We need a floor-mounted six-axis robot arm for the companies that build spot-welding and handling cells for car body plants. They'd put it in their own lines and sell the line as a whole. Plan on 1,000 arms a year. It has to carry 270 kg, with the load's centre of gravity 240 mm in front of the tool flange, and reach about 2,700 mm from the turning axis to the wrist centre. It also has to work all the way round, with no dead sector behind it. Running three shifts, the three main axes should reach at least 90°/s, the two wrist axes 100°/s and the tool rotation 150°/s. It should come back to a taught point within ±0.1 mm.

The customers' foundation plates are already in the floor: 1,000 mm square, with eight M24 threads at (±275, ±375) and (±375, ±275) mm from the turning axis. The base must stay within that plate. Tools follow ISO 9409-1 on a 160 mm pitch circle, apart from the pin hole: eleven M12 threads, one 10 mm pin hole and a 100 mm centring bore. Our existing control cabinet runs on 400 V three-phase and supplies six servo stages on a 600 V bus, plus 24 V for brakes. It takes position data over RS-485. Only one motor cable, one data cable and an earth lead should go to the arm. It works at 10 to 55 °C among water, dust and weld spatter, so IP65.

Keep it under 1,250 kg, because it gets moved by fork truck. We're a foundry and machine shop. We can't grind or lap gear teeth, so don't count on that. Motors, reducers, bearings and seals can be bought.

# The design

## What 270 kg at full stretch asks

The load hangs 240 mm before the flange, and the flange is 240 mm before the wrist centre. With a 1,150 mm link arm and a 1,200 mm arm, it sits 2.83 m from the shoulder axis (A2). That gives 270 × 9.81 × 2.83 = 7,500 Nm. The arm's own weight brings the total to an estimated 12,450 Nm.

At the elbow (A3) the load alone makes 270 × 9.81 × 1.68 = 4,450 Nm. With the arm and wrist I estimate 5,800 Nm. A4 and A5 see 270 × 9.81 × 0.48 = 1,270 Nm from the load.

## Choices that shape the arm

| Question | Option | At the brief's limits | Result |
|---|---|---|---|
| Gravity at A2 | Drive alone | 12,450 / (285 × 0.8) = 55 Nm motor, against 28 Nm elsewhere | out |
| | Coil spring | 34 kN at 40 N/mm stores 14.5 kJ; about 73 kg of wire at 700 MPa | out |
| | Cylinder on nitrogen accumulators | same force, about 30 kg | chosen |
| A4 and A5 motors | Beside the A6 motor at the wrist | two 126 mm motors are 252 mm wide, the tube Ø242; also 204 Nm more at A2 | out |
| | Behind the elbow, with long shafts | they balance part of the arm | chosen |
| End stop of A1 | Fixed pin | lug and sleeve block 18°, leaving 342° | out |
| | Pin that slides 80 mm each way | stops at about ±186° | chosen |
| Reducers | Planetary, 3 arc minutes of play | 2.4 mm at 2.7 m | out |
| | Two-stage cycloidal with main bearings | one bought unit carries each joint | chosen |

## The nitrogen cylinder

The cylinder pulls on a lever 197 mm long. Its bore is 50 mm and its rod 28 mm, so the oil acts on 1,348 mm². At 252 bar that is 34 kN. On an effective arm of 194 mm it takes 6,600 Nm off A2.

Between the link arm's limits the pins move from 595 to 802 mm apart. This 207 mm stroke displaces 0.28 l into two 0.75 l accumulators. A fast stroke at 55 °C should bring 355 bar at most; the accumulators and rupture disc are rated at 400 bar. The barrel's inner wall then sees 35.5 × (30² + 25²) / (30² − 25²) = 197 MPa, against 355 MPa yield.

The weld between barrel and eye then carries 355 bar × 1,348 mm² = 48 kN. The eye is 66 mm wide, which alone would leave 2.1 mm of land beside the Ø60 barrel. A Ø80 collar makes that 9.1 mm and takes a 7 mm fillet weld all round. With a throat of 4.9 mm the weld has π × 60 × 4.9 = 924 mm², so the full pull is 52 MPa. At 55 °C a fast stroke from about 224 to 355 bar swings the pull by 17.7 kN, or 19 MPa; I allow 26 MPa for endless cycles. The manifold's weld has it worse: oil in its socket pushes on 2,193 mm². With the same fillet that swings by 13.1 × 2,193 / 924 = 31 MPa, so it needs a 9 mm fillet, which brings that down to 24 MPa.

## Torque, axis by axis

Two motor sizes serve six axes: 28 Nm for A1 to A3 and 10 Nm for the wrist. I allow 80% efficiency in the main axes and 72% in the wrist. Peak torque is 2.5 times rated.

| Axis | Whole ratio | Needed to hold | Rated |
|---|---|---|---|
| A1 | 257 | none, only acceleration | 5,760 Nm |
| A2 | 285 | 5,850 Nm stretched, 5,940 leaning back | 6,380 Nm |
| A3 | 285 | about 5,800 Nm | 6,380 Nm |
| A4 | 221 | about 1,320 Nm | 1,590 Nm |
| A5 | 240 | about 1,330 Nm | 1,730 Nm |
| A6 | 155 | none with the load centred | 1,120 Nm |

The cold and the level forearm set the ratio of A2 and A3. At 252:1 A3 would have 5,640 Nm, about 3% too little whenever forearm and wrist lie level. At 267:1 A2 would have 5,980 Nm: only 40 Nm spare leaning back, and 3 to 4% too little at 10 °C, where the gas loses about 5%. At 285:1 both have 28 × 0.8 × 285 = 6,380 Nm. The 16,000 Nm peak covers moves, and for long waits the A3 brake holds 43 × 285 = 12,300 Nm. At 4,500 rpm both axes turn at 4,500 × 6 / 285 = 94°/s. That is a momentary speed: the motor's rated point is 2,400 rpm.

## Three drives through one tube

The A6 motor lies inside the tube. The A4 and A5 shafts pass above and below it, 84 mm off centre. Each is Ø34, which leaves 84 − 17 − 63 = 4 mm to the motor.

A shaft is 954 mm long. A solid Ø34 bar would whirl at about 4,500 rpm, the motors' top speed. A tube with a 2 mm wall gets past 6,000 rpm, so it is a welded tube with splined hubs. Pairs of 20 and 64 teeth, module 2, bring the drives to the centre. From there nested shafts and bevel gears carry A5 and A6 into the wrist. The controller must compensate A5 and A6 when A4 turns, and A6 when A5 turns.

## Gears we can't grind

Hardened teeth stay as hobbed or milled, then tumbled, so the meshes need play. In the A1 mesh I give each gear 0.2 mm, because pilots, run-out and quench growth can close the centres. The 0.4 mm acts at 135 mm radius before a 47.6:1 reducer: 0.4 / 135 / 47.6 × 2,700 = 0.17 mm at full reach. Taught points should be approached from one side.

## Pieces and how they are made

| Pieces | Material | Process |
|---|---|---|
| Base, column, link arm, neck, swivel housing, stop lug and bracket | ductile iron | sand cast, milled |
| Arm, wrist gearbox, wrist covers, converter box | aluminium A356 | sand cast, milled |
| Spur and bevel gears, cross shafts | 16MnCr5 | turned, hobbed or milled, case-hardened, tumbled |
| A5 and A6 shafts, tool flange, pivot pin | 42CrMo4 | turned, milled or drilled |
| Connecting shafts | S355 | turned, broached, welded |
| Cylinder barrel, eye, manifold | S355 | turned or milled, welded |
| Piston rod; gland | hardened chromed steel; phosphor bronze | turned |
| Panel, tower cover, conduit bracket and supports | S235 | laser cut, bent where needed |
| Motor plate, cable sleeve | aluminium 6061-T6 | milled, turned |
| Stop shoe | acetal | milled |

At 1,000 a year, sand casting gives hollow bodies with seats on several sides. Main castings have 3 mm of machining stock. The arm and wrist gearbox are light alloy to save weight far from the shoulder, though the slimmer neck and the swivel housing are iron. The base has 15 mm walls, but 24 mm in the roof round the hub and in the deck behind it. Those carry the tilting moment outward.

## Cables across a full turn

Six power leads, one data lead and one earth lead rise through a Ø90 sleeve on the A1 axis. The converter board sits on the column, so the six resolver leads never cross A1. Under the hub the bundle lies in a 1.3 m slack turn between two clamps, which twists 185 / 1.3 = 142° per metre. A Ø55 conduit takes the leads for A3 to A6 along the link arm.

## Building it and getting back in

1. Screw sleeve, A1 reducer and stop lug under the column, lower it on the base and screw it from below.
2. Add the A1 motor, link arm with A2 reducer, A2 motor, arm with A3 reducer, and A3 motor.
3. Build the wrist on the bench and slide it into the arm. Insert the connecting shafts from the rear, then the plate and its two motors.
4. Pin on the counterbalance; fit panel, board and harness; fill with oil and zero the axes.

The A6 leads keep their slack in a clamped loop outside the arm. Releasing clamp and grommet lets the wrist come out far enough to reach the plugs.

## Check against the brief

- **Payload 270 kg:** not shown yet; the loads are estimates. Of their 6,380 Nm, A3 needs about 5,800 with forearm and wrist level, and A2 5,940 leaning back. Equipment on the arm's pads must come off the payload. At 10 °C A2 needs 5,850 + 0.05 × 6,600 = 6,180 Nm, which leaves only 3%, so the arm's parts must be weighed, and the motors' torque at 55 °C obtained from their maker, before the ratio is fixed.
- **Reach about 2,700 mm:** met, 2,696 mm with the link arm at its 5° limit.
- **No dead sector:** met, ±185°.
- **Speeds:** the motors' top speed gives at least 94°/s on the main axes, 112°/s on A4 and A5, and 174°/s on A6, for moments in a move. Under full load that is open: at 90°/s A2 takes 5,850 / (285 × 0.8) = 26 Nm at 4,275 rpm, so its motor's torque curve must be checked.
- **±0.1 mm:** to be tested, approaching from one side.
- **Plate and bolts:** met; the base is 830 mm wide and about 840 mm long with its sockets.
- **Tool face:** met in size, with eleven M12 and a 10 mm pin hole on Ø160 and a Ø100 bore. The H7 fits of bore and pin hole aren't in the model yet.
- **Cabinet and cables:** met for the leads, with two sockets and an earth stud; the converter board's RS-485 link is to be tested. The cabinet's data must show whether its servo stages give 20 A (50 A peak) for A1 to A3 and 8 A (20 A peak) for the wrist.
- **IP65 and 10 to 55 °C:** sealing to be tested. The base is open at its fork windows and stop slot, so the backs of the two sockets are potted in resin round their leads, and a worn harness is changed together with them. Conduit, bellows and all leads that lie open still need covers against weld spatter. Gas pressure is estimated within its rating, and in the cold A2 keeps about 3% of its torque spare.
- **Under 1,250 kg, by fork truck:** met, 1,129 kg, with fork windows through the base.
- **1,000 a year, no gear grinding:** no grinding is met, as teeth stay hobbed or milled. For the volume, the machine hours of twelve castings an arm must be worked out.
- **Three shifts:** to be tested, once reducer life and the motors' mean torque are worked out for a real cycle. Watch the twisting harness. The weld at the cylinder's eye carries up to 48 kN; if it cracks, the cylinder tears loose and A2 loses its support. Friction aside, the A2 brake holds 12,300 of the 12,450 Nm, so a stronger one is needed. By the sums above the eye's weld lasts, and the manifold's does with its 9 mm fillet. But the eye doesn't load its weld evenly all round, so welded cylinders must stand a pulsing test before release.

design.py (build123d, millimetres) builds the pieces and their assembly, and ends with product, the parts list, where each made piece names the folder of its shop programs. Its other words: bodies: what moves as one, the first standing still; joins: how the copies of a body hold; joints: a tree, each at 0 in the pose drawn; stops: copies that meet at the end of a range; loops: pins that close a linkage; couples: gears, screws, belts and cables; followers: pushed along until they touch; springs: their two ends; cables: drawn only; order: each copy with the way it comes from, and how far; show: about six seconds of the product at work; stands: false if it is held, hung or bolted down; mounted: what a wall, door or bench holds; pushed: stays until it is moved on; part_of: the larger machine; carries: the load of its use; yearly: how many are made in a year; spec: the ratings, loads, sizes and flows of such a product; drives: what moves each axis; tools: tool points with their payload; tolerances: datums, sizes and fits that matter, by piece. Part 1 of 5:

FILE: design.py
"""Six-axis robot for 270 kg and 2,700 mm of reach, with a hydropneumatic counterbalance."""

import math
from bisect import bisect
from dataclasses import dataclass, field
from functools import cache
from itertools import accumulate

from build123d import *


# ---------------------------------------------------------------- axes and pose
A2_OUT, A2_UP = 350, 675
LINK_LENGTH, ARM_LENGTH, ARM_DROP, FLANGE_OUT = 1150, 1200, 41, 240
POSE = {"A1": 0, "A2": -60, "A3": 90, "A4": 0, "A5": -20, "A6": 0}
RANGE = {"A1": (-185, 185), "A2": (-140, -5), "A3": (-120, 155), "A4": (-350, 350), "A5": (-122.5, 125), "A6": (-350, 350)}
ROBOT_GRAMS, PAYLOAD_KG = 1129000, 270
SPEED = {"A1": 105, "A2": 94, "A3": 94, "A4": 122, "A5": 113, "A6": 175}
REDUCER_RATIO = {"A1": 47.6, "A2": 285, "A3": 285, "A4": 69, "A5": 75, "A6": 155}

COLUMN = Rot(0, 0, -POSE["A1"])
SHOULDER = COLUMN * Pos(A2_OUT, 0, A2_UP)
LINK = SHOULDER * Rot(0, POSE["A2"], 0)
ARM = LINK * Pos(LINK_LENGTH, 0, 0) * Rot(0, POSE["A3"], 0)
TUBE = ARM * Pos(0, 0, -ARM_DROP)
NECK = TUBE * Pos(ARM_LENGTH, 0, 0) * Rot(POSE["A4"], 0, 0)
SWIVEL = NECK * Rot(0, POSE["A5"], 0)
FLANGE = SWIVEL * Rot(POSE["A6"], 0, 0)

# ---------------------------------------------------------------- shop standards
STOCK = 3  # machining stock on castings
LEAD_IN = 0.8
PRESS, SLIP, LIP = 0.03, 0.04, 0.3  # interference of a hub, play of a sliding seat, preload of a seal's lip
PITCH = {3: 0.5, 4: 0.7, 5: 0.8, 6: 1, 8: 1.25, 10: 1.5, 12: 1.75, 16: 2, 20: 2.5, 24: 3}
PORT_PITCH = 1.5  # of plugs, cartridges and hydraulic ports
CLEARANCE = {3: 3.4, 4: 4.5, 5: 5.5, 6: 6.6, 8: 9, 10: 11, 12: 13.5, 16: 17.5, 24: 26}
HEAD = {3: (5.5, 2.5), 4: (7, 3), 5: (8.5, 4), 6: (10, 5), 8: (13, 6), 10: (16, 8), 12: (18, 10), 16: (24, 14)}  # ISO 4762: diameter, key
BEARINGS = {"608": (8, 22, 7), "6001": (12, 28, 8), "6004": (20, 42, 12), "6805": (25, 37, 7), "6806": (30, 42, 7), "6205": (25, 52, 15), "6010": (50, 80, 16), "6209": (45, 85, 19), "22210": (50, 90, 23)}
KEYS = {16: (5, 5, 3), 30: (8, 5, 3), 32: (10, 8, 5), 55: (16, 7, 4.5)}  # DIN 6885 by shaft: width, height, depth in the shaft
WAYS = {"+X": (1, 0, 0), "-X": (-1, 0, 0), "+Y": (0, 1, 0), "-Y": (0, -1, 0), "+Z": (0, 0, 1), "-Z": (0, 0, -1)}
CUT = Mode.SUBTRACT


# ---------------------------------------------------------------- features
def spot(axis, u, v, h):
    """The point at h along an axis; (u, v) are the other two coordinates, in the order x, y, z."""
    return Vector({"X": (h, u, v), "Y": (u, h, v), "Z": (u, v, h)}[axis[-1]])


def polar(radius, angle, centre=(0, 0)):
    return centre[0] + radius * math.cos(math.radians(angle)), centre[1] + radius * math.sin(math.radians(angle))


def circle_of(radius, count, first=0, centre=(0, 0)):
    return [polar(radius, first + 360 * k / count, centre) for k in range(count)]


def groups_of(radius, middles, count, pitch, centre=(0, 0)):
    return [polar(radius, m + (k - (count - 1) / 2) * pitch, centre) for m in middles for k in range(count)]


def corners_of(u, v, centre=(0, 0)):
    return [(centre[0] + a * u, centre[1] + b * v) for a, b in ((1, 1), (-1, 1), (-1, -1), (1, -1))]


def about(centre, points):
    return [(centre[0] + u, centre[1] + v) for u, v in points]


def oblong(width, half, centre=(0, 0)):
    """An outline with round ends, whose centres lie half to each side along the second axis."""
    return [(u, v, width / 2) for u, v in corners_of(width / 2, half + width / 2, centre)]


def contour(points):
    """A closed outline as (start, middle of an arc or None, end). A third number rounds that corner; a negative one chamfers it."""
    ends = []
    for before, here, after in zip([points[-1], *points], points, [*points[1:], points[0]]):
        p, size = Vector(here[:2]), here[2] if len(here) > 2 else 0
        a, b = (Vector(before[:2]) - p).normalized(), (Vector(after[:2]) - p).normalized()
        half = math.radians(a.get_angle(b)) / 2
        run = size / math.tan(half) if size > 0 else -size
        ends.append((p + a * run, p + (a + b).normalized() * (size / math.sin(half) - size) if size > 0 else None, p + b * run))
    parts = [part for here, after in zip(ends, [*ends[1:], ends[0]]) for part in (here, (here[2], None, after[0]))]
    return [part for part in parts if (part[0] - part[2]).length > 1e-6]


def sketch(points, place):
    """The face inside an outline; place(u, v) says where its points lie."""
    edges = [Edge.make_line(place(a.X, a.Y), place(b.X, b.Y)) if m is None else Edge.make_three_point_arc(*(place(p.X, p.Y) for p in (a, m, b))) for a, m, b in contour(points)]
    return Face(Wire(edges))


def prism(points, axis, low, high):
    return Solid.extrude(sketch(points, lambda u, v: spot(axis, u, v, low)), spot(axis, 0, 0, high - low))


def spun(profile, axis="Z", centre=(0, 0), first=0, angle=360):
    """A profile of (radius, height) revolved about an axis."""
    face = sketch(profile, lambda r, h: spot(axis, *polar(r, first, centre), h))
    return Solid.revolve(face, angle, Axis(spot(axis, *centre, 0), WAYS["-Y" if axis == "Y" else "+" + axis]))


def rod(axis, d, low, high, centre=(0, 0)):
    return Solid.make_cylinder(d / 2, high - low, Plane(spot(axis, *centre, low), z_dir=WAYS["+" + axis]))


def block(x, y, z, radius=0):
    """A box between limits, its upright edges rounded."""
    return prism([(x[0], y[0], radius), (x[1], y[0], radius), (x[1], y[1], radius), (x[0], y[1], radius)], "Z", *z)


@dataclass
class Holes:
    """Like holes that open toward `way` at `level`. d is the thread's size if tapped; sink is a counterbore (diameter, depth)."""
    way: str
    level: float
    points: list
    d: float
    depth: float
    tap: bool = False
    through: bool = False
    ream: bool = False
    sink: tuple = (0, 0)
    above: float = 0  # how far metal stands over the level beside a counterbore
    fine: float = 0  # the pitch of a fine thread
    frame: Location = field(default_factory=Location)

    @property
    def pitch(self):
        return self.fine or PITCH[self.d]

    def places(self, lift=0):
        """A place in each hole where a screw's head bears, with z pointing out of it."""
        out = Vector(WAYS[self.way])
        return [self.frame * Plane(spot(self.way, u, v, self.level) + out * (lift - self.sink[1]), z_dir=out).location for u, v in self.points]

    def solids(self):
        r, (wide, sunk) = self.d / 2, self.sink
        depth = self.depth - sunk
        mouth = [(0, sunk + self.above), (wide / 2, sunk + self.above), (wide / 2, 0), (r, 0)] if wide else [(0, self.above), (r, self.above)]
        core = (self.d - self.pitch) / 2 if self.tap else r
        deeper = depth + 2 * self.pitch if self.tap else depth + 1.5 * self.ream
        floor = [(0, -depth)] if self.through else [(core, -depth), (core, -deeper), (0, -deeper - 0.6 * core * (not self.ream))]
        one = spun(list(dict.fromkeys([*mouth, (r, -depth), *floor])))
        return [one.moved(at) for at in self.places()]

    def threads(self):
        return [{"male": False, "d": self.d, "pitch": self.pitch, "from": list(at.position), "to": list((at * Pos(0, 0, self.sink[1] - self.depth)).position)} for at in self.places()]


@dataclass
class Seat:
    """A machined round floor at `level` that looks toward `way`. With `deep` it is a bore with a lead-in; inside `free` there is no metal to cut."""
    way: str
    level: float
    d: float
    deep: float = 0
    free: float = 0
    centre: tuple = (0, 0)
    name: str = "face"
    lead: float = LEAD_IN

    def solid(self, stock=0):
        r, up = self.d / 2, 1 if self.way[0] == "+" else -1
        if stock and self.deep:
            shape = [(0, stock), (r - stock, stock), (r - stock, self.deep + 2 * stock), (0, self.deep + 2 * stock)]
        elif self.deep:
            shape = list(dict.fromkeys([(0, 0), (r, 0), (r, self.deep - self.lead), (r + self.lead, self.deep), (0, self.deep)]))
        else:
            shape = [(0, 0), (r, 0), (r, STOCK + 1), (0, STOCK + 1)]
        return spun([(x, self.level + up * h) for x, h in shape], self.way[1], self.centre)


def tight(d):
    """The radius of a shaft that is pressed into its hub, s6."""
    return (d + max(PRESS, d / 800)) / 2


def snug(d):
    """The radius of a shaft in a bearing, k5; m5 up to 10 mm."""
    return (d + (0.012 if d > 10 else 0.009)) / 2


def easy(d):
    return (d - SLIP) / 2


def housed(d):
    """The diameter of a bearing's bore, N7."""
    return d - 0.015


def core_out(seats):
    """Casts the bores, smaller by the machining stock."""
    for seat in seats:
        if seat.deep > STOCK:
            add(seat.solid(STOCK), mode=CUT)


def machine(seats=(), holes=()):
    for seat in seats:
        add(seat.solid(), mode=CUT)
    for group in holes:
        add(group.solids(), mode=CUT)


def tapped(way, level, points, d, depth, **more):
    return Holes(way, level, points, d, depth, tap=True, **more)


def port(way, level, points, d, depth, **more):
    return tapped(way, level, points, d, depth, fine=PORT_PITCH, **more)


def bolt_holes(way, level, points, size, depth, **more):
    return Holes(way, level, points, CLEARANCE[size], depth, through=True, **more)


def reamed(way, level, points, d, depth, **more):
    return Holes(way, level, points, d, depth, ream=True, **more)


# ---------------------------------------------------------------- sculpted bodies
def evenly(rows, count):
    """Rows at even steps, on curves that pass through the given ones and never overshoot them."""
    steps = [math.hypot(b[0] - a[0], max(abs(v - u) for u, v in zip(a[1:], b[1:]))) for a, b in zip(rows, rows[1:])]
    rates = [[(v - u) / h for u, v in zip(a, b)] for a, b, h in zip(rows, rows[1:], steps)]
    slopes = [rates[0], *([2 * p * q / (p + q) if p * q > 0 else 0 for p, q in zip(a, b)] for a, b in zip(rates, rates[1:])), rates[-1]]
    out = []
    for i in range(count):
        s, k = i * sum(steps) / (count - 1), 0
        while k < len(steps) - 1 and s > steps[k]:
            s, k = s - steps[k], k + 1
        t, h = s / steps[k], steps[k]
        out.append([(1 + 2 * t) * (1 - t) ** 2 * a + t * (1 - t) ** 2 * h * p + t * t * (3 - 2 * t) * b + t * t * (t - 1) * h * q for a, b, p, q in zip(rows[k], rows[k + 1], slopes[k], slopes[k + 1])])
    return out


def oval(x, y0, y1, z0, z1, n, share=0.5):
    """A section across X. n: 2 an ellipse, 3 full, 6 nearly square; share: how high its widest line lies."""
    y, half, mid, edges = (y0 + y1) / 2, (y1 - y0) / 2, z0 + share * (z1 - z0), []
    for high in (z1 - mid, z0 - mid):
        turns = [k * math.pi / 400 for k in range(401)]
        fine = [Vector(x, y + half * math.copysign(abs(math.cos(t)) ** (2 / n), math.cos(t)), mid + high * (abs(math.sin(t)) ** (2 / n) if 0 < k < 400 else 0)) for k, t in enumerate(turns)]
        run = [0, *accumulate((b - a).length for a, b in zip(fine, fine[1:]))]
        spots = [(bisect(run, s := run[-1] * k / 14) - 1, s) for k in range(1, 14)]
        points = [fine[0], *(fine[i] + (fine[i + 1] - fine[i]) * ((s - run[i]) / (run[i + 1] - run[i])) for i, s in spots), fine[-1]]
        ways = [Vector(0, 0, math.copysign(run[-1] / 14, way * high)) for way in (1, -1)]
        edges.append(Edge.make_spline(points, ways, parameters=list(range(15)), scale=False))
    return Wire(edges)


def planed(x, y0, y1, z0, z1, n, share=0.5):
    """An oval section in twenty flats, for a core."""
    y, mid, full = (y0 + y1) / 2, z0 + share * (z1 - z0), lambda v: math.copysign(abs(v) ** (2 / n), v)
    return Wire.make_polygon([(x, y + (y1 - y) * full(u), mid + (z1 - mid if v > 0 else mid - z0) * full(v)) for u, v in circle_of(1, 20, 9)])


def faceted(x, inner, inner_crease, ridge, outer_crease, crown, inner_half, half, outer_half, lever):
    """A section of the link arm: a flat inner face, three facets on each flank and a crowned outer face; the rear flank stands out by lever."""
    side = [(inner, 0.7 * inner_half), (inner_crease, inner_half), (ridge, half), (outer_crease, outer_half)]
    points = [Vector(x, y, z + lever) for y, z in side] + [Vector(x, 2 * crown - outer_crease, 0)] + [Vector(x, y, -z) for y, z in side[::-1]]
    blends = [0.3, 0.2, 0.12, 0.13, 0, 0.13, 0.12, 0.2, 0.3]
    cuts = [(p + (a - p) * f, p, p + (b - p) * f) for a, p, b, f in zip([points[-1], *points], points, [*points[1:], points[0]], blends)]
    edges = []
    for k in (0, 1, 2, 3, 5, 6, 7, 8):
        after = cuts[5] if k == 3 else cuts[(k + 1) % 9]
        edges += [Edge.make_bezier(*cuts[k]), Edge.make_bezier(cuts[k][2], points[4], after[0]) if k == 3 else Edge.make_line(cuts[k][2], after[0])]
    return Wire(edges)


def lofted(section, rows, count):
    return Solid.make_loft([section(*row) for row in evenly(rows, count)], ruled=section is planed)


def within(rows, wall):
    """The rows of the room inside an oval body."""
    def thick(k, i):
        a, b = rows[max(k - 1, 0)], rows[min(k + 1, len(rows) - 1)]
        return wall * min(math.hypot(1, (b[i] - a[i]) / (b[0] - a[0])), 1.6)
    return [(r[0], r[1] + thick(k, 1), r[2] - thick(k, 2), r[3] + thick(k, 3), r[4] - thick(k, 4), *r[5:]) for k, r in enumerate(rows)]


def softened(solid, radius, keep=lambda edge: True):
    return solid.fillet(radius, [edge for edge in solid.edges() if keep(edge)])


def plug_boss(at):
    return spun([(0, 0), (13, 0, 1.5), (16, -20), (0, -20)]).moved(at)


def radial(axis, r, angle, h):
    """A place on a cylinder about an axis, with z pointing outward."""
    return Plane(spot(axis, *polar(r, angle), h), z_dir=spot(axis, *polar(1, angle), 0)).location


# Each axis is zeroed where the sprung pin of a cartridge in one link, pushed on by a screw-on probe, drops deepest into a notch in the next
ZEROING = {"A1": -20, "A2": -120, "A3": 90, "A4": 0, "A5": 0, "A6": 0}
GAUGE_SPAN, GAUGE_GAP = 29, 3  # from a cartridge's seat to the face with the notch; how far its pin rests over that face


def gauge_hole(at, wall):
    return port("+Z", 0, [(0, 0)], 12, wall, through=True, frame=at)


def zero_notch(at):
    return Holes("+Z", 0, [(0, 0)], 6, 0.5, frame=at)


# ---------------------------------------------------------------- motors' faces
BIG_MOTOR = dict(side=185, length=240, spigot=130, screws=76, screw=12, flange=16, shaft=32, shaft_length=58, shoulder=4)
SMALL_MOTOR = dict(side=126, length=225, spigot=95, screws=51, screw=8, flange=12, shaft=16, shaft_length=30, shoulder=6)
SPIGOT_DEPTH = 5


def motor_screws(motor, centre=(0, 0)):
    return corners_of(motor["screws"], motor["screws"], centre)


# ================================================================ base frame
FOOTPRINT, FOOT_HEIGHT, BASE_TOP, BASE_WALL = 830, 28, 226, 15
BASE_FLANKS = [(0, 376, 0.66), (33, 410, 0.66), (90, 413, 0.17)]  # each flank: the way it looks, its distance at the floor, its lean
BASE_ROOF = [(215, 208), (420, 174)]
FORK_WINDOW = [(198, 84, 22), (360, 84, 22), (356, 156, 22), (198, 166, 22)]
FLOOR_BOLTS = [p for a, b in ((275, 375), (375, 275)) for p in corners_of(a, b)]
FLOOR_WASHER = 4
FLOOR_GRIP = FOOT_HEIGHT + FLOOR_WASHER
FLOOR_PINS = corners_of(327, 327)
TOWER_HALF, TOWER_TOP, TOWER_FOOT, TOWER_LEAN = 178, 330, -404, 11
LUG_SWEEP, SKIRT_SWEEP = 336, 257
DECK_UNDERSIDE = 176  # the deck under the lug's sweep ties the hub to the tower's flanks
HUB_THICK, HUB_PLATE = 42, 600  # the hub's flat underside runs out to the flanks, so that the roof round it is as thick as the deck
PANEL = Pos(TOWER_FOOT, 0, 0) * Rot(0, TOWER_LEAN, 0)
PANEL_SCREWS = [(y, z) for y in (-160, 160) for z in (40, 178, 316)]
PANEL_SIDE_SCREWS = [(22, z) for z in (70, 215, 296)]
PANEL_SEAT, PANEL_BOSS, PANEL_PLAY = TOWER_HALF + 2, 24, 0.5  # the panel's sides lie on milled bosses, clear of the raw flanks; their play takes the scatter of the bends and the coats
TOWER_SCREWS = [(x, side * y) for x, y in ((-318, 156), (-252, 150)) for side in (1, -1)]
TRAIL_X, TRAIL_TRAVEL, TRAIL_D = -295, 80, 34  # the trailing stop lets A1 pass a whole turn
SHOE_SIZE, CHANNEL_WIDTH, CHANNEL_FLOOR = (47, 110, 13), 48, TOWER_TOP - 15  # its shoe and the channel in which that runs
CHANNEL_HALF = TRAIL_TRAVEL + (SHOE_SIZE[1] - SHOE_SIZE[0]) / 2 + 2
A1_GAUGE_RADIUS, A1_NOTCH_ANGLE, A1_NOTCH_TOP = 272, 145, 343
A1_NOTCH, NOTCH_SHANK = polar(A1_GAUGE_RADIUS, A1_NOTCH_ANGLE), (12, 14)  # the A1 notch is a stud that reaches through the tower's cover
CLAMP_AT, CLAMP_HALF = (-235, 60, 134), (12, 58, 42)  # the harness clamp
CLAMP_TOP, CLAMP_SCREWS = CLAMP_AT[2] + CLAMP_HALF[2], [(0, 48), (0, -48)]
A1_OUTPUT_SCREWS = groups_of(160, (60, 180, 300), 5, 18)
A1_DOWELS = [polar(160, 120)]
A1_PILOT = 150

BASE_SEATS = [
    Seat("+Z", BASE_TOP, 410, free=120, name="seat of the A1 reducer"),
    Seat("+Z", BASE_TOP - 8, A1_PILOT, 8, free=112, name="pilot of the A1 reducer"),
    *[Seat("-Z", 0, 290, centre=c, name="foot") for c in corners_of(310, 310)],
]
BASE_FLOOR_HOLES = bolt_holes("+Z", FOOT_HEIGHT + 2, FLOOR_BOLTS, 24, FOOT_HEIGHT + 2, sink=(50, 2), above=2)
BASE_PIN_HOLES = Holes("+Z", FOOT_HEIGHT + 2, FLOOR_PINS, 20, FOOT_HEIGHT + 2, through=True)
BASE_A1_HOLES = bolt_holes("-Z", BASE_TOP - HUB_THICK, A1_OUTPUT_SCREWS, 16, HUB_THICK, sink=(26, 2))
BASE_DOWEL_HOLES = reamed("+Z", BASE_TOP, A1_DOWELS, 12, HUB_THICK, through=True)
BASE_HOLES = [
    BASE_FLOOR_HOLES, BASE_PIN_HOLES, BASE_A1_HOLES, BASE_DOWEL_HOLES,
    tapped("+Z", TOWER_TOP, TOWER_SCREWS, 8, 16),
    tapped("-X", 0, PANEL_SCREWS, 6, 10, frame=PANEL),
    *[tapped(way, side * PANEL_SEAT, PANEL_SIDE_SCREWS, 6, 10, frame=PANEL) for way, side in (("+Y", 1), ("-Y", -1))],
    tapped("-Z", CLAMP_TOP, about(CLAMP_AT, CLAMP_SCREWS), 8, 18),
    reamed("+Z", TOWER_TOP, [A1_NOTCH], NOTCH_SHANK[0], NOTCH_SHANK[1] + 2),
]


def base_shell(inset, low):
    """The flared shell, or the room inside it."""
    flanks = [(a, d - inset * math.hypot(1, lean), lean) for a, d, lean in BASE_FLANKS]
    flanks += [(180 - a, d, lean) for a, d, lean in flanks[1::-1]]
    flanks += [(360 - a, d, lean) for a, d, lean in flanks[3:0:-1]]

    def outline(z):
        corners = []
        for (a, d, p), (b, e, q) in zip(flanks, [*flanks[1:], flanks[0]]):
            (ax, ay), (bx, by), d, e = polar(1, a), polar(1, b), d - p * z, e - q * z
            corners.append(((d * by - e * ay) / (ax * by - ay * bx), (ax * e - bx * d) / (ax * by - ay * bx), z))
        return Wire.make_polygon(corners)

    roof = [(y, z - inset) for y, z in BASE_ROOF]
    roof = [(-y, z) for y, z in roof[::-1]] + roof + [(roof[1][0], -20), (-roof[1][0], -20)]
    shell = (Solid.make_loft([outline(low), outline(215)], ruled=True) & prism(roof, "X", -420, 420)).solid()
    return shell if inset else softened(shell, 20, lambda edge: edge.center().Z > low + 1)


def panel_bosses(d, first, last):
    return [rod("Y", d, *sorted((side * first, side * last)), p).moved(PANEL) for p in PANEL_SIDE_SCREWS for side in (1, -1)]


@cache
def base_casting():
    edge, slope = FOOTPRINT / 2, math.tan(math.radians(TOWER_LEAN))
    foot = [(edge, 232, 20), (edge, 302, 40), (302, edge, 40), (236, edge, 12), (205, 395), (190, 330), (335, 170)]
    tower = lambda inset, low, high, front: [(TOWER_FOOT + inset + slope * low, low), (TOWER_FOOT + inset + slope * high, high), (front, high), (front, low)]
    notch = lambda wall: softened(block((206 - wall, 460), (-84 - wall, 84 + wall), (102 - wall, 260)), 14 + wall)
    with BuildPart() as room:
        add(base_shell(BASE_WALL, -10))
        add(prism(tower(BASE_WALL, -10, DECK_UNDERSIDE, -150), "Y", BASE_WALL - TOWER_HALF, TOWER_HALF - BASE_WALL))
        add([notch(BASE_WALL), rod("Z", HUB_PLATE, BASE_TOP - HUB_THICK, BASE_TOP)], mode=CUT)
    with BuildPart() as base:
        add(softened(prism(tower(0, 12, TOWER_TOP, -150), "Y", -TOWER_HALF, TOWER_HALF), 8, lambda e: abs(e.center().Y) > 170 and e.center().X < -300))
        add(spun([(0, 200), (LUG_SWEEP - 25, 200), (LUG_SWEEP, 226, 14), (LUG_SWEEP, 298, 14), (SKIRT_SWEEP, 298), (SKIRT_SWEEP, 340), (0, 340)]), mode=CUT)
        add(panel_bosses(PANEL_BOSS, TOWER_HALF - 5, PANEL_SEAT + STOCK))
        add(base_shell(0, 12))
        add(spun([(0, 195), (212, 195), (212, 204), (200, 212), (200, BASE_TOP + STOCK), (0, BASE_TOP + STOCK)]))
        add([prism([(a * p[0], b * p[1], *p[2:]) for p in foot], "Z", -STOCK, FOOT_HEIGHT + 2) for a, b in corners_of(1, 1)])
        add([room.part, notch(0)], mode=CUT)
        add(rod("Z", 116, 150, 240), mode=CUT)  # way of the harness
        add([prism([(side * y, z, r) for y, z, r in FORK_WINDOW], "X", -400, 400) for side in (1, -1)], mode=CUT)
        add(prism([(-146, 52, 15), (146, 52, 15), (146, 186, 15), (-146, 186, 15)], "X", -20, 40).moved(PANEL), mode=CUT)  # opening behind the panel
        add(prism(oblong(TRAIL_D + 4, TRAIL_TRAVEL - 2, (TRAIL_X, 0)), "Z", DECK_UNDERSIDE, 340), mode=CUT)  # the slots' ends in roof and floor take the blow of the stop
        add([rod("Z", 24, CLAMP_TOP, 196, p) for p in about(CLAMP_AT, CLAMP_SCREWS)])
        core_out(BASE_SEATS)
    return base.part


@cache
def make_base_frame():
    with BuildPart() as base:
        add(base_casting())
        add(prism(oblong(CHANNEL_WIDTH, CHANNEL_HALF, (TRAIL_X, 0)), "Z", CHANNEL_FLOOR, TOWER_TOP), mode=CUT)
        add(panel_bosses(PANEL_BOSS + 4, PANEL_SEAT, PANEL_SEAT + STOCK + 1), mode=CUT)
        machine(BASE_SEATS, BASE_HOLES)
    return base.part


# ================================================================ rotating column
COLUMN_FOOT, COLUMN_RING, COLUMN_FLOOR, COLUMN_WALL = 346, 484, 412, 15
A2_CENTRE = (A2_OUT, A2_UP)
PIVOT, BALANCE_Y = (-438, 602), -245
A1_MOTOR, A1_MOTOR_FACE = (-160, 0), 490
PEDESTAL = (-256, -95), (-68, 95)  # under the A1 motor
A2_FACE, A2_MOTOR_FACE = -5, 32
COLUMN_ROWS = [  # x, y from and to, z from and to, fullness, height of the widest line
    (-513, -166, 80, 590, 610, 3, 0.5), (-507, -174, 90, 570, 630, 3.6, 0.5), (-486, -179, 99, 540, 657, 4.4, 0.5), (-442, -180, 108, 507, 672, 5, 0.5),
    (-380, -180, 124, 466, 668, 4.8, 0.5), (-280, -176, 148, 405, 660, 4.2, 0.5), (-160, -168, 178, 368, 672, 3.7, 0.48), (-40, -155, 205, 356, 700, 3.3, 0.42),
    (60, -138, 222, 356, 752, 3.1, 0.36), (150, -122, 225, 358, 828, 3, 0.32), (250, -110, 214, 374, 893, 3, 0.3), (350, -100, 180, 416, 912, 3, 0.32),
    (450, -90, 128, 466, 888, 3.1, 0.38), (525, -80, 88, 528, 830, 3.4, 0.45), (567, -70, 62, 598, 756, 3.3, 0.5), (580, -55, 44, 658, 692, 2.8, 0.5),
]
COLUMN_WELL = [(-372, -112, 95), (76, -112, 95), (76, 112, 95), (-372, 112, 95)]
COLUMN_WINDOW = [(-345, 590, 14), (-20, 616, 18), (-70, 505, 30), (-215, 492, 60)]
COLUMN_SCOOP = (68, 606)
A1_CASE_SCREWS = circle_of(225, 18, 10)
A2_OUTPUT_SCREWS = groups_of(154, (90, 210, 330), 6, 16)
A2_DOWELS = [polar(154, 30)]
SLEEVE_SCREWS, SLEEVE_SEAT = circle_of(57.5, 4, 45), 396
PINION_BEARING_Z = 406
BRACKET_FACE, BRACKET_SCREWS = -248, [(-85, 372), (-20, 372)]
BOX = Pos(-395, 0, 464) * Rot(0, 211, 0)
BOX_SCREWS, BOX_INLET = [(-42, 52), (42, 52), (-30, -66), (30, -66)], (0, 50)
CONDUIT_EXIT = Pos(-312, -176, 500) * Rot(0, 0, -40) * Pos(0, -38, 0)
A1_GAUGE = Rot(0, 0, A1_NOTCH_ANGLE + ZEROING["A1"]) * Pos(A1_GAUGE_RADIUS, 0, A1_NOTCH_TOP + GAUGE_SPAN)
A2_GAUGE_RADIUS, A2_NOTCH_ANGLE, A2_NOTCH_FACE = 222, -50, -14
A2_GAUGE = Pos(spot("Y", *polar(A2_GAUGE_RADIUS, A2_NOTCH_ANGLE - ZEROING["A2"], A2_CENTRE), A2_NOTCH_FACE + GAUGE_SPAN)) * Rot(-90, 0, 0)
COLUMN_TOP, BUFFER_RADIUS, BUFFER_Y = 905, 238, -48
A2_STOPS = (-102, 145)  # the column's two faces that the buffers meet


COLUMN_SEATS = [
    Seat("-Z", COLUMN_FOOT, 488, free=394, name="seat of the A1 reducer"),
    Seat("-Z", COLUMN_FOOT + 10, 400, 10, free=378, name="pilot of the A1 reducer"),
    Seat("+Z", A1_MOTOR_FACE, 262, free=60, centre=A1_MOTOR, name="seat of the A1 motor"),
    Seat("+Z", A1_MOTOR_FACE - SPIGOT_DEPTH, BIG_MOTOR["spigot"], SPIGOT_DEPTH, free=60, centre=A1_MOTOR, name="pilot of the A1 motor"),
    Seat("-Y", A2_FACE, 356, free=250, centre=A2_CENTRE, name="seat of the A2 reducer"),
    Seat("-Y", A2_FACE + 7, 270, 7, free=250, centre=A2_CENTRE, name="pilot of the A2 reducer"),
    Seat("-Y", -200, 96, free=42, centre=PIVOT, name="boss of the counterbalance"),
    Seat("-Y", -120, 50, 80, centre=PIVOT, name="bore of the pivot pin"),
    Seat("+Y", A2_MOTOR_FACE, 262, free=120, centre=A2_CENTRE, name="seat of the A2 motor"),
    Seat("+Y", A2_MOTOR_FACE - SPIGOT_DEPTH, BIG_MOTOR["spigot"], SPIGOT_DEPTH, free=60, centre=A2_CENTRE, name="pilot of the A2 motor"),
    Seat("-Z", SLEEVE_SEAT, 134, free=92, name="seat of the cable sleeve"),
    Seat("-Z", COLUMN_FLOOR + 4, 100, COLUMN_FLOOR + 4 - SLEEVE_SEAT, free=92, name="pilot of the cable sleeve"),
    Seat("+Z", PINION_BEARING_Z - 2, BEARINGS["6010"][1], 24, centre=A1_MOTOR, name="bore of the A1 pinion's bearing", lead=0),
]
COLUMN_A2_HOLES = bolt_holes("+Y", A2_MOTOR_FACE - 2, about(A2_CENTRE, A2_OUTPUT_SCREWS), 16, 35, sink=(26, 2))
COLUMN_DOWEL_HOLES = reamed("-Y", A2_FACE, about(A2_CENTRE, A2_DOWELS), 12, 35, through=True)
COLUMN_A2_MOTOR_HOLES = tapped("+Y", A2_MOTOR_FACE, motor_screws(BIG_MOTOR, A2_CENTRE), 12, 23, through=True)
COLUMN_OIL_HOLES = port("+Z", COLUMN_FLOOR, [(-22, 84), (-22, -84)], 18, 18, through=True)
COLUMN_A1_HOLES = tapped("-Z", COLUMN_FOOT, A1_CASE_SCREWS, 16, 34)
COLUMN_SLEEVE_HOLES = tapped("+Z", COLUMN_FLOOR, SLEEVE_SCREWS, 5, 18, through=True)
COLUMN_EARTH_HOLE = tapped("+Z", COLUMN_FLOOR, [(36, 72)], 8, 11)
COLUMN_HOLES = [
    COLUMN_A2_HOLES, COLUMN_DOWEL_HOLES, COLUMN_A2_MOTOR_HOLES, COLUMN_OIL_HOLES, COLUMN_A1_HOLES, COLUMN_SLEEVE_HOLES,
    tapped("+Z", A1_MOTOR_FACE, motor_screws(BIG_MOTOR, A1_MOTOR), 12, 24),
    tapped("-Y", BRACKET_FACE, BRACKET_SCREWS, 10, 18),
    tapped("+Z", 0, BOX_SCREWS, 5, 11, frame=BOX), COLUMN_EARTH_HOLE,
    tapped("+Z", 672, [(-420, 20), (-420, -80)], 12, 26, through=True), tapped("+Z", COLUMN_TOP, [(300, 46), (350, 46)], 12, 20),  # for the user's equipment
    gauge_hole(A1_GAUGE, 23), gauge_hole(A2_GAUGE, 13),
]


@cache
def column_casting():
    ring = COLUMN_RING / 2
    first, last = A2_STOPS
    sweep = [A2_CENTRE, polar(264, first, A2_CENTRE), *(polar(r, a, A2_CENTRE) for r, a in ((266, -85), (300, -65), (400, 0), (400, 70), (400, last)))]
    with BuildPart() as room:
        add(lofted(planed, [(-493, -120, 70, 582, 620, 3, 0.5), *within(COLUMN_ROWS, COLUMN_WALL)[3:11]], 13))
        add([block((-600, 600), (-300, 300), (300, COLUMN_FLOOR)), rod("Y", 470, -300, 18, A2_CENTRE), rod("Y", 406, -300, 300, A2_CENTRE), rod("Y", 92, -300, -92, PIVOT)], mode=CUT)
        add(block(*zip(*PEDESTAL), (400, A1_MOTOR_FACE + STOCK), 10), mode=CUT)
        add([block((-68, 68), (-82, 82), (-26, 10), 12).moved(BOX), rod("X", 68, -530, -470, COLUMN_SCOOP)], mode=CUT)
        add(lofted(planed, [(100, 20, 165, 416, 560, 3), (240, 20, 155, 416, 506, 3), (300, 20, 132, 422, 484, 3), (360, 22, 100, 444, 480, 2.5), (385, 30, 70, 458, 476, 2)], 5))  # core under the A2 motor's pocket
    with BuildPart() as column:
        add(lofted(oval, COLUMN_ROWS, 30))  # blends into the ring and the bosses
        add(spun([(0, COLUMN_FOOT - STOCK), (ring, COLUMN_FOOT - STOCK), (ring, 398, 40), (172, 430, 70), (118, 490), (0, 490)]))
        add(softened(rod("Y", 84, -200 - STOCK, -150, PIVOT), 2))
        add(block((-68, 68), (-82, 82), (-26, 0), 12).moved(BOX))  # pad of the converter box
        add(prism([(-104, 354, 6), (0, 354, 6), (0, 394, 6), (-104, 394, 6)], "Y", BRACKET_FACE, -190))  # pad of the conduit bracket
        add(spun([(0, 356), (84, 356), (92, 360, 3), (92, 368, 3), (84, 374), (0, 374)], centre=polar(168, -52)))  # rib over the skirt
        add(spun([(0, -90), (30, -90), (30, 20, 100), (14, 92, 14), (0, 92)], "X").moved(Pos(186, -104, 402) * Rot(0, 0, 28)))  # gusset under the A2 ring
        add(softened(prism([(-40, -15), (15, -15, 14), (15, 15, 14), (-40, 15)], "Z", -23, 0), 2).moved(A1_GAUGE))
        add(rod("Z", 34, -20, 0).moved(A2_GAUGE))
        add(spun([(0, -4), (24, -4), (32, 70), (0, 70)]).moved(Pos(spot("Y", *A2_CENTRE, 0)) * Rot(0, -last, 0) * Pos(BUFFER_RADIUS, BUFFER_Y, 0)))  # anvil of the rear A2 buffer
        add(spun([(0, 0), (38, 0, 4), (42, 66), (0, 66)], "Y").moved(CONDUIT_EXIT))
        add([prism(sweep, "Y", -300, 2), rod("Y", 438, -300, 2, A2_CENTRE)], mode=CUT)  # room for the A2 reducer and its stop bracket
        add(rod("Y", 346, A2_FACE - STOCK, 10, A2_CENTRE))
        add(rod("Y", 256, -20, A2_FACE + 14, A2_CENTRE), mode=CUT)
        add(room.part, mode=CUT)
        add(prism(COLUMN_WELL, "Z", 600, 900), mode=CUT)
        add([prism(COLUMN_WINDOW, "Y", *span) for span in ((-300, -100), (100, 300))], mode=CUT)
        add(spun([(0, A2_MOTOR_FACE + STOCK), (128, A2_MOTOR_FACE + STOCK), (132, A2_MOTOR_FACE - 2), (178, A2_MOTOR_FACE - 2, 8), (186, 260), (0, 260)], "Y", A2_CENTRE), mode=CUT)  # pocket of the A2 motor
        add(spun([(0, 330), (190, 330), (190, COLUMN_FLOOR - 18, 12), (0, COLUMN_FLOOR - 18)]), mode=CUT)  # room of the A1 gears
        add([softened(rod("X", 40, -530, -484, COLUMN_SCOOP), 8), rod("Z", 30, 0, 160).moved(A2_GAUGE)], mode=CUT)  # scoop in the rear corner; way of the A2 zeroing probe
        add([rod("Z", 94, 380, 420), spun([(0, 380), (37, 380), (37, 421), (42, 426), (50, 426), (54, 412), (72, 412, -6), (72, 466, -6), (46, 466), (46, 500), (0, 500)], centre=A1_MOTOR), rod("Y", 64, -20, 50, A2_CENTRE), rod("Y", 50, 40, 130, PIVOT)], mode=CUT)
        add(block((200, 500), (-100, 200), (COLUMN_TOP, 930)), mode=CUT)  # flat on which it stands in the fixture
        add([rod("X", 56, 60, 260, (110, 600)), rod("Y", 56, -10, 100).moved(CONDUIT_EXIT), rod("Z", 36, -60, 10, BOX_INLET).moved(BOX)], mode=CUT)  # cable ways
        core_out(COLUMN_SEATS)
    return column.part


@cache
def make_rotating_column():
    with BuildPart() as column:
        add(column_casting())
        machine(COLUMN_SEATS, COLUMN_HOLES)
    return column.part


# ================================================================ link arm
LINK_WALL, LINK_A2_FACE, LINK_A3_FACE, POCKET_FLOOR = 14, -135, -186, -245
ELBOW = (LINK_LENGTH, 0)
LEVER, LEVER_GAP, LEVER_FACE = (-15, 196), 76, -322
LEVER_BORE, LEVER_FLOOR = 40, -183
A3_GAUGE_RADIUS, A3_NOTCH_ANGLE, STOP_LUG_FACE = 224, 172, -90
A3_LUG_RELIEF = [(194, 184, 0), (240, 175, 0), (240, 183, 27)]  # radius, angle and depth of three points in the bevel that clears the arm's tube while the buffer is squeezed
LINK_ROWS = [  # x; y of the inner face, inner crease, ridge, outer crease and crown; half width at the inner crease, ridge and outer crease; the lever's share
    (-80, -140, -166, -232, -322, -345, 186, 200, 188, 70), (40, -140, -168, -250, -348, -380, 184, 203, 182, 46), (150, -142, -174, -266, -374, -402, 158, 186, 153, 8),
    (300, -160, -190, -281, -404, -421, 130, 161, 122, 0), (500, -186, -209, -297, -425, -435, 108, 138, 100, 0), (700, -200, -222, -308, -421, -431, 102, 130, 97, 0),
    (900, -200, -220, -310, -396, -405, 105, 135, 108, 0), (1050, -193, -208, -294, -360, -368, 130, 153, 130, 0), (1150, -191, -204, -276, -330, -337, 152, 164, 146, 0),
    (1215, -191, -203, -262, -307, -313, 142, 151, 136, 0), (1265, -191, -202, -251, -288, -293, 110, 117, 105, 0), (1296, -191, -201, -243, -274, -278, 70, 75, 65, 0),
    (1312, -191, -200, -236, -262, -265, 24, 26, 22, 0),
]
LINK_MOUTH = [(-300, 330), (150, 330), (120, 212), (22, 232, 120), (-52, 268, 44), (-82, 168, 44), (30, 100, 110), (68, 0, 260), (58, -260), (-300, -260)]
LINK_GUSSET = [(72, -400), (60, -352), (-14, -250, 40), (-34, -200), (-34, -100), (72, -100)]
LINK_PADS = [(836, 1, -418), (208, -1, -402)]  # straight edge, the way of the round side, face
A2_CASE_SCREWS = circle_of(196, 24, 7.5)
A2_CASE_DOWEL = [polar(196, -45)]  # clocks the reducer's case, and with it the A2 zero notch
A3_OUTPUT_SCREWS = groups_of(110, range(30, 390, 60), 4, 11.5)
A3_DOWELS = [polar(110, 0)]
LEVER_SCREWS = circle_of(26, 2, 135, LEVER)

LINK_SEATS = [
    Seat("+Y", LINK_A2_FACE, 430, free=330, name="seat of the A2 reducer"),
    Seat("+Y", LINK_A2_FACE - 8, 352, 8, free=330, name="pilot of the A2 reducer"),
    Seat("+Y", LINK_A3_FACE, 276, free=140, centre=ELBOW, name="seat of the A3 reducer"),
    Seat("+Y", LINK_A3_FACE - 8, 160, 8, free=140, centre=ELBOW, name="pilot of the A3 reducer"),
    Seat("-Y", POCKET_FLOOR, 250, free=180, centre=ELBOW, name="seat of the A3 screws' heads"),
    Seat("-Y", LEVER_FACE, 68, free=32, centre=LEVER, name="seat of the lever pin"),
    Seat("-Y", LEVER_FLOOR, LEVER_BORE, LEVER_FLOOR - LEVER_FACE, centre=LEVER, name="bore of the lever pin"),
]
LINK_A3_HOLES = bolt_holes("-Y", POCKET_FLOOR, about(ELBOW, A3_OUTPUT_SCREWS), 12, LINK_A3_FACE - POCKET_FLOOR)
LINK_OIL_HOLES = [port("-Y", -234, [(20, 0)], 18, 18, through=True), port("-Y", -224, [ELBOW], 18, 18, through=True)]
LINK_HOLDER_HOLES = tapped("-Y", POCKET_FLOOR, [polar(150, 180 + a, ELBOW) for a in (-15, -5, 5, 15)], 10, 52, through=True)  # for the user's conduit holder
LINK_HOLES = [
    LINK_HOLDER_HOLES, LINK_A3_HOLES, *LINK_OIL_HOLES, zero_notch(Pos(spot("Y", *polar(A3_GAUGE_RADIUS, A3_NOTCH_ANGLE, ELBOW), STOP_LUG_FACE)) * Rot(-90, 0, 0)),
    tapped("+Y", LINK_A2_FACE, A2_CASE_SCREWS, 12, 26),
    reamed("+Y", LINK_A2_FACE, A2_CASE_DOWEL, 12, 20),
    reamed("+Y", LINK_A3_FACE, about(ELBOW, A3_DOWELS), 12, 20),
    tapped("-Y", LEVER_FACE, LEVER_SCREWS, 6, 14),
    *[tapped("-Y", face, [(x + 22 * way, z) for z in (-14, 14)], 6, 10) for x, way, face in LINK_PADS],
]


def link_scoop(lift):
    """The long groove in the outer face; with lift, what backs it inside."""
    ends = [Wire.make_polygon([(x, y + lift, 0), (x, y + lift - 45, 112), (x, y + lift - 45, -112)]) for x, y in ((235, -414), (815, -415))]
    return softened(Solid.make_loft(ends, ruled=True), 30, lambda edge: abs(edge.center().Z) < 1 and edge.length > 300)


def link_pad(x, way, low, high):
    return prism([(x, -64, 5), (x, 64, 5), (x + 46 * way, 56, 38), (x + 46 * way, -56, 38)], "Y", low, high)


def a3_lug():
    """The lug that meets the A3 buffers and carries the A3 zero notch."""
    lug = softened(prism(about(ELBOW, [polar(176, 160), polar(240, 162), polar(240, 183), polar(176, 184)]), "Y", -215, STOP_LUG_FACE), 6)
    a, b, c = (spot("Y", *polar(r, angle, ELBOW), STOP_LUG_FACE - depth) for r, angle, depth in A3_LUG_RELIEF)
    return lug - rod("Z", 160, 0, 40).moved(Plane(a, z_dir=(c - a).cross(b - a)).location)

@cache
def link_casting():
    wall = LINK_WALL
    hollow = [(x, a - wall, b - wall / 2, c, d + wall, e + wall, inner - wall, half - wall, outer - wall * 0.8, 0) for x, a, b, c, d, e, inner, half, outer, _ in LINK_ROWS[:9]]
    gap = (BALANCE_Y - LEVER_GAP / 2, BALANCE_Y + LEVER_GAP / 2)
    with BuildPart() as room:
        add(lofted(faceted, [(-95, *hollow[0][1:]), *hollow[1:]], 14))
        add([link_scoop(wall + 1), rod("Y", 436, -236, 0), rod("Y", 320, POCKET_FLOOR, 0, ELBOW), rod("Y", 200, -500, 0, (5, 215))], mode=CUT)
        add([link_pad(x, way, -500, face + 22) for x, way, face in LINK_PADS], mode=CUT)
    with BuildPart() as link:
        add(lofted(faceted, LINK_ROWS, 28))
        add(prism(LINK_MOUTH, "Y", -500, -110) - prism(LINK_GUSSET, "Z", -240, -120), mode=CUT)
        add(spun([(0, LINK_A2_FACE + STOCK), (212, LINK_A2_FACE + STOCK), (212, -176, 20), (184, -212, 30), (168, -252, 12), (146, -252, 12), (128, -234), (0, -234)], "Y"))
        add(rod("Y", 268, -200, LINK_A3_FACE + STOCK, ELBOW))
        add(softened(prism([polar(200, 228), polar(252, 221, (0, 0)) + (12,), polar(200, 212)], "Y", -176, -146), 5))  # lug under the hub
        add(softened(prism([(1296, -28), (1358, 0, 14), (1296, 28)], "Y", -240, -216), 6))
        add(a3_lug())
        add([link_pad(x, way, face, -385) for x, way, face in LINK_PADS])
        add([room.part, link_scoop(0), link_pad(*LINK_PADS[1][:2], -500, LINK_PADS[1][2])], mode=CUT)
        add(spun([(0, -120), (168, -120), (168, -172, 20), (126, -216, 30), (0, -216)], "Y"), mode=CUT)  # oil room of the A2 reducer
        add(spun([(0, -170), (72, -170), (72, -206, 6), (0, -206)], "Y", ELBOW), mode=CUT)
        add(spun([(0, -224), (76, -224, 10), (92, POCKET_FLOOR - STOCK), (132, POCKET_FLOOR - STOCK, 6), (140, -420), (0, -420)], "Y", ELBOW), mode=CUT)  # pocket at the elbow
        add(prism([(988, -66, 58), (1110, -112), (1110, 112), (988, 66, 58)], "Y", -450, -280), mode=CUT)
        add(prism([(-200, 90), (-90, 130), (-15, 146, 40), (42, 162, 30), (75, 215), (170, 290), (-200, 400)], "Y", *gap), mode=CUT)  # fork of the lever
        add([rod("Y", 70, -400, LEVER_FACE - STOCK, LEVER), rod("Y", LEVER_BORE - 2 * STOCK, LEVER_FLOOR - 10, LEVER_FLOOR + 4, LEVER), rod("Y", 46, -240, -150, (820, 0))], mode=CUT)
        core_out(LINK_SEATS)
    return link.part


@cache
def make_link_arm():
    with BuildPart() as link:
        add(link_casting())
        machine(LINK_SEATS, LINK_HOLES)
    return link.part


# ================================================================ arm
ARM_REAR, ARM_FRONT, ARM_WALL, TUBE_D = -195, 750, 11, 242
A3_FACE, A3_MOTOR_FACE = -78, 84
A4_AXIS, SHAFT_OFFSET = (0, -ARM_DROP), 84
ARM_SLAB = [  # x, y from and to, z from and to, fullness
    (ARM_REAR - STOCK, -75, 78, -214, 150, 6.5), (-100, -75, 78, -208, 157, 6.5), (0, -75, 78, -202, 160, 6.5), (110, -75, 78, -195, 146, 6),
    (220, -75, 78, -187, 104, 4.4), (350, -72, 74, -177, 72, 3.6), (480, -62, 64, -166, 55, 3), (600, -45, 45, -154, 30, 2.4),
]
ARM_TUBE = [
    (168, -60, 30, -44, 40, 2), (182, -86, 50, -72, 72, 2), (215, -106, 66, -96, 92, 2.1), (270, -116, 80, -116, 92, 2.1), (360, -120, 96, -138, 83, 2.1),
    (480, -120, 112, -156, 76, 2.05), (620, -121, 120, -162, 77, 2), (700, -121, 121, -162, 80, 2), (ARM_FRONT + STOCK, -121, 121, -162, 80, 2),
]
A3_CASE_SCREWS = circle_of(149, 30, 6)
WRIST_SCREWS = groups_of(111, (45, 135, 225, 315), 5, 9.5)
WRIST_DOWELS = circle_of(111, 2)
REAR_MOTORS = [(0, -ARM_DROP + side * SHAFT_OFFSET) for side in (1, -1)]
ARM_MOUTH, HUB_RELIEF = (700, 760), 44  # the ends of the cored mouth, and its two reliefs round the connecting shafts' hubs
PLATE_SCREWS = [(-50, -ARM_DROP), (50, -ARM_DROP), (0, 128), (0, -198)]
PLATE_DOWELS = [(40, 128), (-22, -ARM_DROP)]
A3_BUFFERS = [Rot(0, 17, 0) * Pos(196, -112, 0) * Rot(180, 0, 0) * Pos(0, 0, -26), Rot(0, -37.5, 0) * Pos(196, -112, 0) * Pos(0, 0, -26)]
HOLDER_PAD, PAD_SCREWS = Pos(314, -92, 70.5) * Rot(0, 0, 68), [(-9, -17), (9, -17)]
HOLDER_SCREWS = [(-9, 0), (9, 0)]
ARM_CABLE_HOLE = Pos(400, TUBE_D / 2, -ARM_DROP) * Rot(-90, 0, 0)
LEAD_CLAMP_BOSS = Pos(150, 92, -10) * Rot(-90, 0, 0)  # for the slack of the A6 leads
A3_GAUGE = Rot(0, -A3_NOTCH_ANGLE - ZEROING["A3"], 0) * Pos(A3_GAUGE_RADIUS, STOP_LUG_FACE + GAUGE_SPAN, 0) * Rot(-90, 0, 0)

ARM_SEATS = [
    Seat("-Y", A3_FACE, 336, free=230, name="seat of the A3 reducer"),
    Seat("-Y", A3_FACE + 8, 270, 8, free=230, name="pilot of the A3 reducer"),
    Seat("+Y", A3_MOTOR_FACE, 266, free=90, name="seat of the A3 motor"),
    Seat("+Y", A3_MOTOR_FACE - SPIGOT_DEPTH, BIG_MOTOR["spigot"], SPIGOT_DEPTH, free=90, name="pilot of the A3 motor"),
    Seat("+X", ARM_FRONT, 250, free=190, centre=A4_AXIS, name="seat of the wrist"),
    Seat("-X", ARM_REAR, 440, centre=(0, -20), name="seat of the motor plate"),
]
ARM_EYES = [Holes("-Y", -66, [(52, -232)], 14, 22, through=True), *[Holes(way, y, [(-170, 163)], 9, 54, through=True) for way, y in (("-Y", -54), ("+Y", 54))]]
ARM_HOLES = [
    tapped("-Y", A3_FACE, A3_CASE_SCREWS, 10, 31),
    tapped("+Y", A3_MOTOR_FACE, motor_screws(BIG_MOTOR), 12, 32),
    tapped("+X", ARM_FRONT, about(A4_AXIS, WRIST_SCREWS), 10, 26),
    reamed("+X", ARM_FRONT, about(A4_AXIS, WRIST_DOWELS), 8, 14),
    tapped("-X", ARM_REAR, PLATE_SCREWS, 8, 18),
    reamed("-X", ARM_REAR, PLATE_DOWELS, 8, 14),
    tapped("+Z", 0, PAD_SCREWS, 6, 14, frame=HOLDER_PAD),
    tapped("+Z", 0, [(0, 0)], 6, 16, frame=LEAD_CLAMP_BOSS),
    gauge_hole(A3_GAUGE, 20),
    *[tapped("+Z", 0, [(0, 0)], 10, 14, frame=at) for at in A3_BUFFERS],
]


@cache
def arm_casting():
    with BuildPart() as room:
        add(lofted(oval, [(ARM_REAR + 24, *within(ARM_SLAB, ARM_WALL)[0][1:]), *within(ARM_SLAB, ARM_WALL)[1:]], 12))
        add(lofted(oval, [(190, -55, 30, -44, 40, 2), *within(ARM_TUBE, ARM_WALL)[2:7], (712, -108, 108, -149, 67, 2)], 14))
        add([rod("Y", 326, -100, -38), block((-98, 98), (52, 100), (-98, 98)), *(rod("Y", 32, 42, 60, p) for p in motor_screws(BIG_MOTOR)), block((-20, 20), (-30, 0), (-24, 10), 8).moved(HOLDER_PAD)], mode=CUT)
    with BuildPart() as arm:
        add(lofted(oval, ARM_SLAB, 14))
        add(lofted(oval, ARM_TUBE, 20))  # blends into the slab and the lugs
        add(spun([(0, A3_FACE - STOCK), (164, A3_FACE - STOCK), (164, -34, 18), (0, -34)], "Y"))
        add(prism([(x, z, 14) for x, z in corners_of(96, 96)], "Y", 50, A3_MOTOR_FACE + STOCK))
        add([block(x, (-54, 54), (90, top), 10) for x, top in (((ARM_REAR - STOCK, -148), 178), ((188, 236), 160))])  # pads for the user's equipment
        add(softened(prism([(28, -190), (30, -274, 16), (150, -186)], "Y", -66, -44), 5))  # lifting eye
        add([softened(block((-21, 21), (-30, 4), (-48, 0), 9), 3).moved(HOLDER_PAD), prism([(-62, -22), (16, -15, 13), (16, 15, 13), (-62, 22)], "Z", -20, 0).moved(A3_GAUGE)])
        add(spun([(0, 0), (28, 0, 2), (32, -40), (0, -40)]).moved(ARM_CABLE_HOLE))
        add(plug_boss(LEAD_CLAMP_BOSS))
        add([spun([(0, 0), (22, 0, 3), (24, -14, 20), (14, -40, 12), (0, -44)]).moved(at) for at in A3_BUFFERS])
        add([block((-17, 17), (-55 * side, 0)[::side], (-34, -3), 8).moved(at) for at, side in zip(A3_BUFFERS, (1, -1))])
        add(room.part, mode=CUT)
        add([rod("X", 202, *ARM_MOUTH, A4_AXIS), rod("Y", 236, -90, -30), rod("Y", 96, 40, 95), rod("Z", 36, -70, 10).moved(ARM_CABLE_HOLE)], mode=CUT)
        add([rod("X", HUB_RELIEF, *ARM_MOUTH, centre) for centre in REAR_MOTORS], mode=CUT)
        add([rod("X", 60, ARM_REAR - 10, ARM_REAR + 30, centre) for centre in REAR_MOTORS], mode=CUT)
        core_out(ARM_SEATS)
    return arm.part


@cache
def make_arm():
    with BuildPart() as arm:
        add(arm_casting())
        machine(ARM_SEATS, ARM_EYES + ARM_HOLES)
    return arm.part


# ================================================================ wrist gearbox, neck and swivel housing
GEARBOX_FRONT, GEARBOX_WALL = 855, 800
A4_FLANGE, A4_OUTPUT = 898, 936
PINION_AXES = [(0, SHAFT_OFFSET), (0, -SHAFT_OFFSET)]
A4_CASE_SCREWS = groups_of(111, (0,), 2, 26) + groups_of(111, (180,), 2, 14)

GEARBOX_SEATS = [
    Seat("-X", ARM_FRONT, 250, free=36, name="seat on the arm"),
    Seat("-X", ARM_FRONT + SPIGOT_DEPTH, SMALL_MOTOR["spigot"], SPIGOT_DEPTH, free=36, name="pilot of the A6 motor"),
    *[Seat("-X", ARM_FRONT + 21, housed(42), 21, free=22, centre=c, name="seat of a seal and a bearing") for c in PINION_AXES],
    Seat("+X", GEARBOX_FRONT, 250, free=196, name="seat of the A4 reducer"),
    *[Seat("+X", GEARBOX_WALL, 57, centre=c, name="boss of a pinion") for c in PINION_AXES],
    *[Seat("+X", GEARBOX_WALL - 12, housed(42), 12, free=22, centre=c, name="seat of a bearing") for c in PINION_AXES],
]
GEARBOX_FILLER = port("+Y", 124, [(826, 0)], 12, 28, through=True)
GEARBOX_OIL_HOLE = port("-Z", -127, [(826, 0)], 12, 14, through=True, sink=(20, 2))
GEARBOX_HOLES = [
    bolt_holes("+X", GEARBOX_FRONT, WRIST_SCREWS, 10, GEARBOX_FRONT - ARM_FRONT),
    tapped("+X", GEARBOX_FRONT, A4_CASE_SCREWS, 5, 14),
    reamed("+X", GEARBOX_FRONT, WRIST_DOWELS, 8, 14),
    reamed("-X", ARM_FRONT, WRIST_DOWELS, 8, 14),
    tapped("-X", ARM_FRONT, motor_screws(SMALL_MOTOR), 8, 20),
    Holes("-X", ARM_FRONT, PINION_AXES, 34, GEARBOX_WALL - ARM_FRONT, through=True),
    GEARBOX_OIL_HOLE, GEARBOX_FILLER,
]


@cache
def gearbox_casting():
    with BuildPart() as gearbox:
        add([rod("X", TUBE_D, ARM_FRONT - STOCK, GEARBOX_FRONT + STOCK), plug_boss(GEARBOX_FILLER.places()[0]), plug_boss(Pos(*GEARBOX_OIL_HOLE.points[0], GEARBOX_OIL_HOLE.level) * Rot(180, 0, 0))])
        add(spun([(0, 778), (98, 778, 10), (100, 870), (0, 870)], "X"), mode=CUT)
        add([rod("X", 59, GEARBOX_WALL + STOCK, 870, c) for c in PINION_AXES], mode=CUT)
        add([rod("X", 56, 770, GEARBOX_WALL + STOCK, c) for c in PINION_AXES])
        add(rod("X", 40, 740, 790), mode=CUT)
        core_out(GEARBOX_SEATS[1:2])
    return gearbox.part


@cache
def make_wrist_gearbox():
    with BuildPart() as gearbox:
        add(gearbox_casting())
        machine(GEARBOX_SEATS, GEARBOX_HOLES)
    return gearbox.part
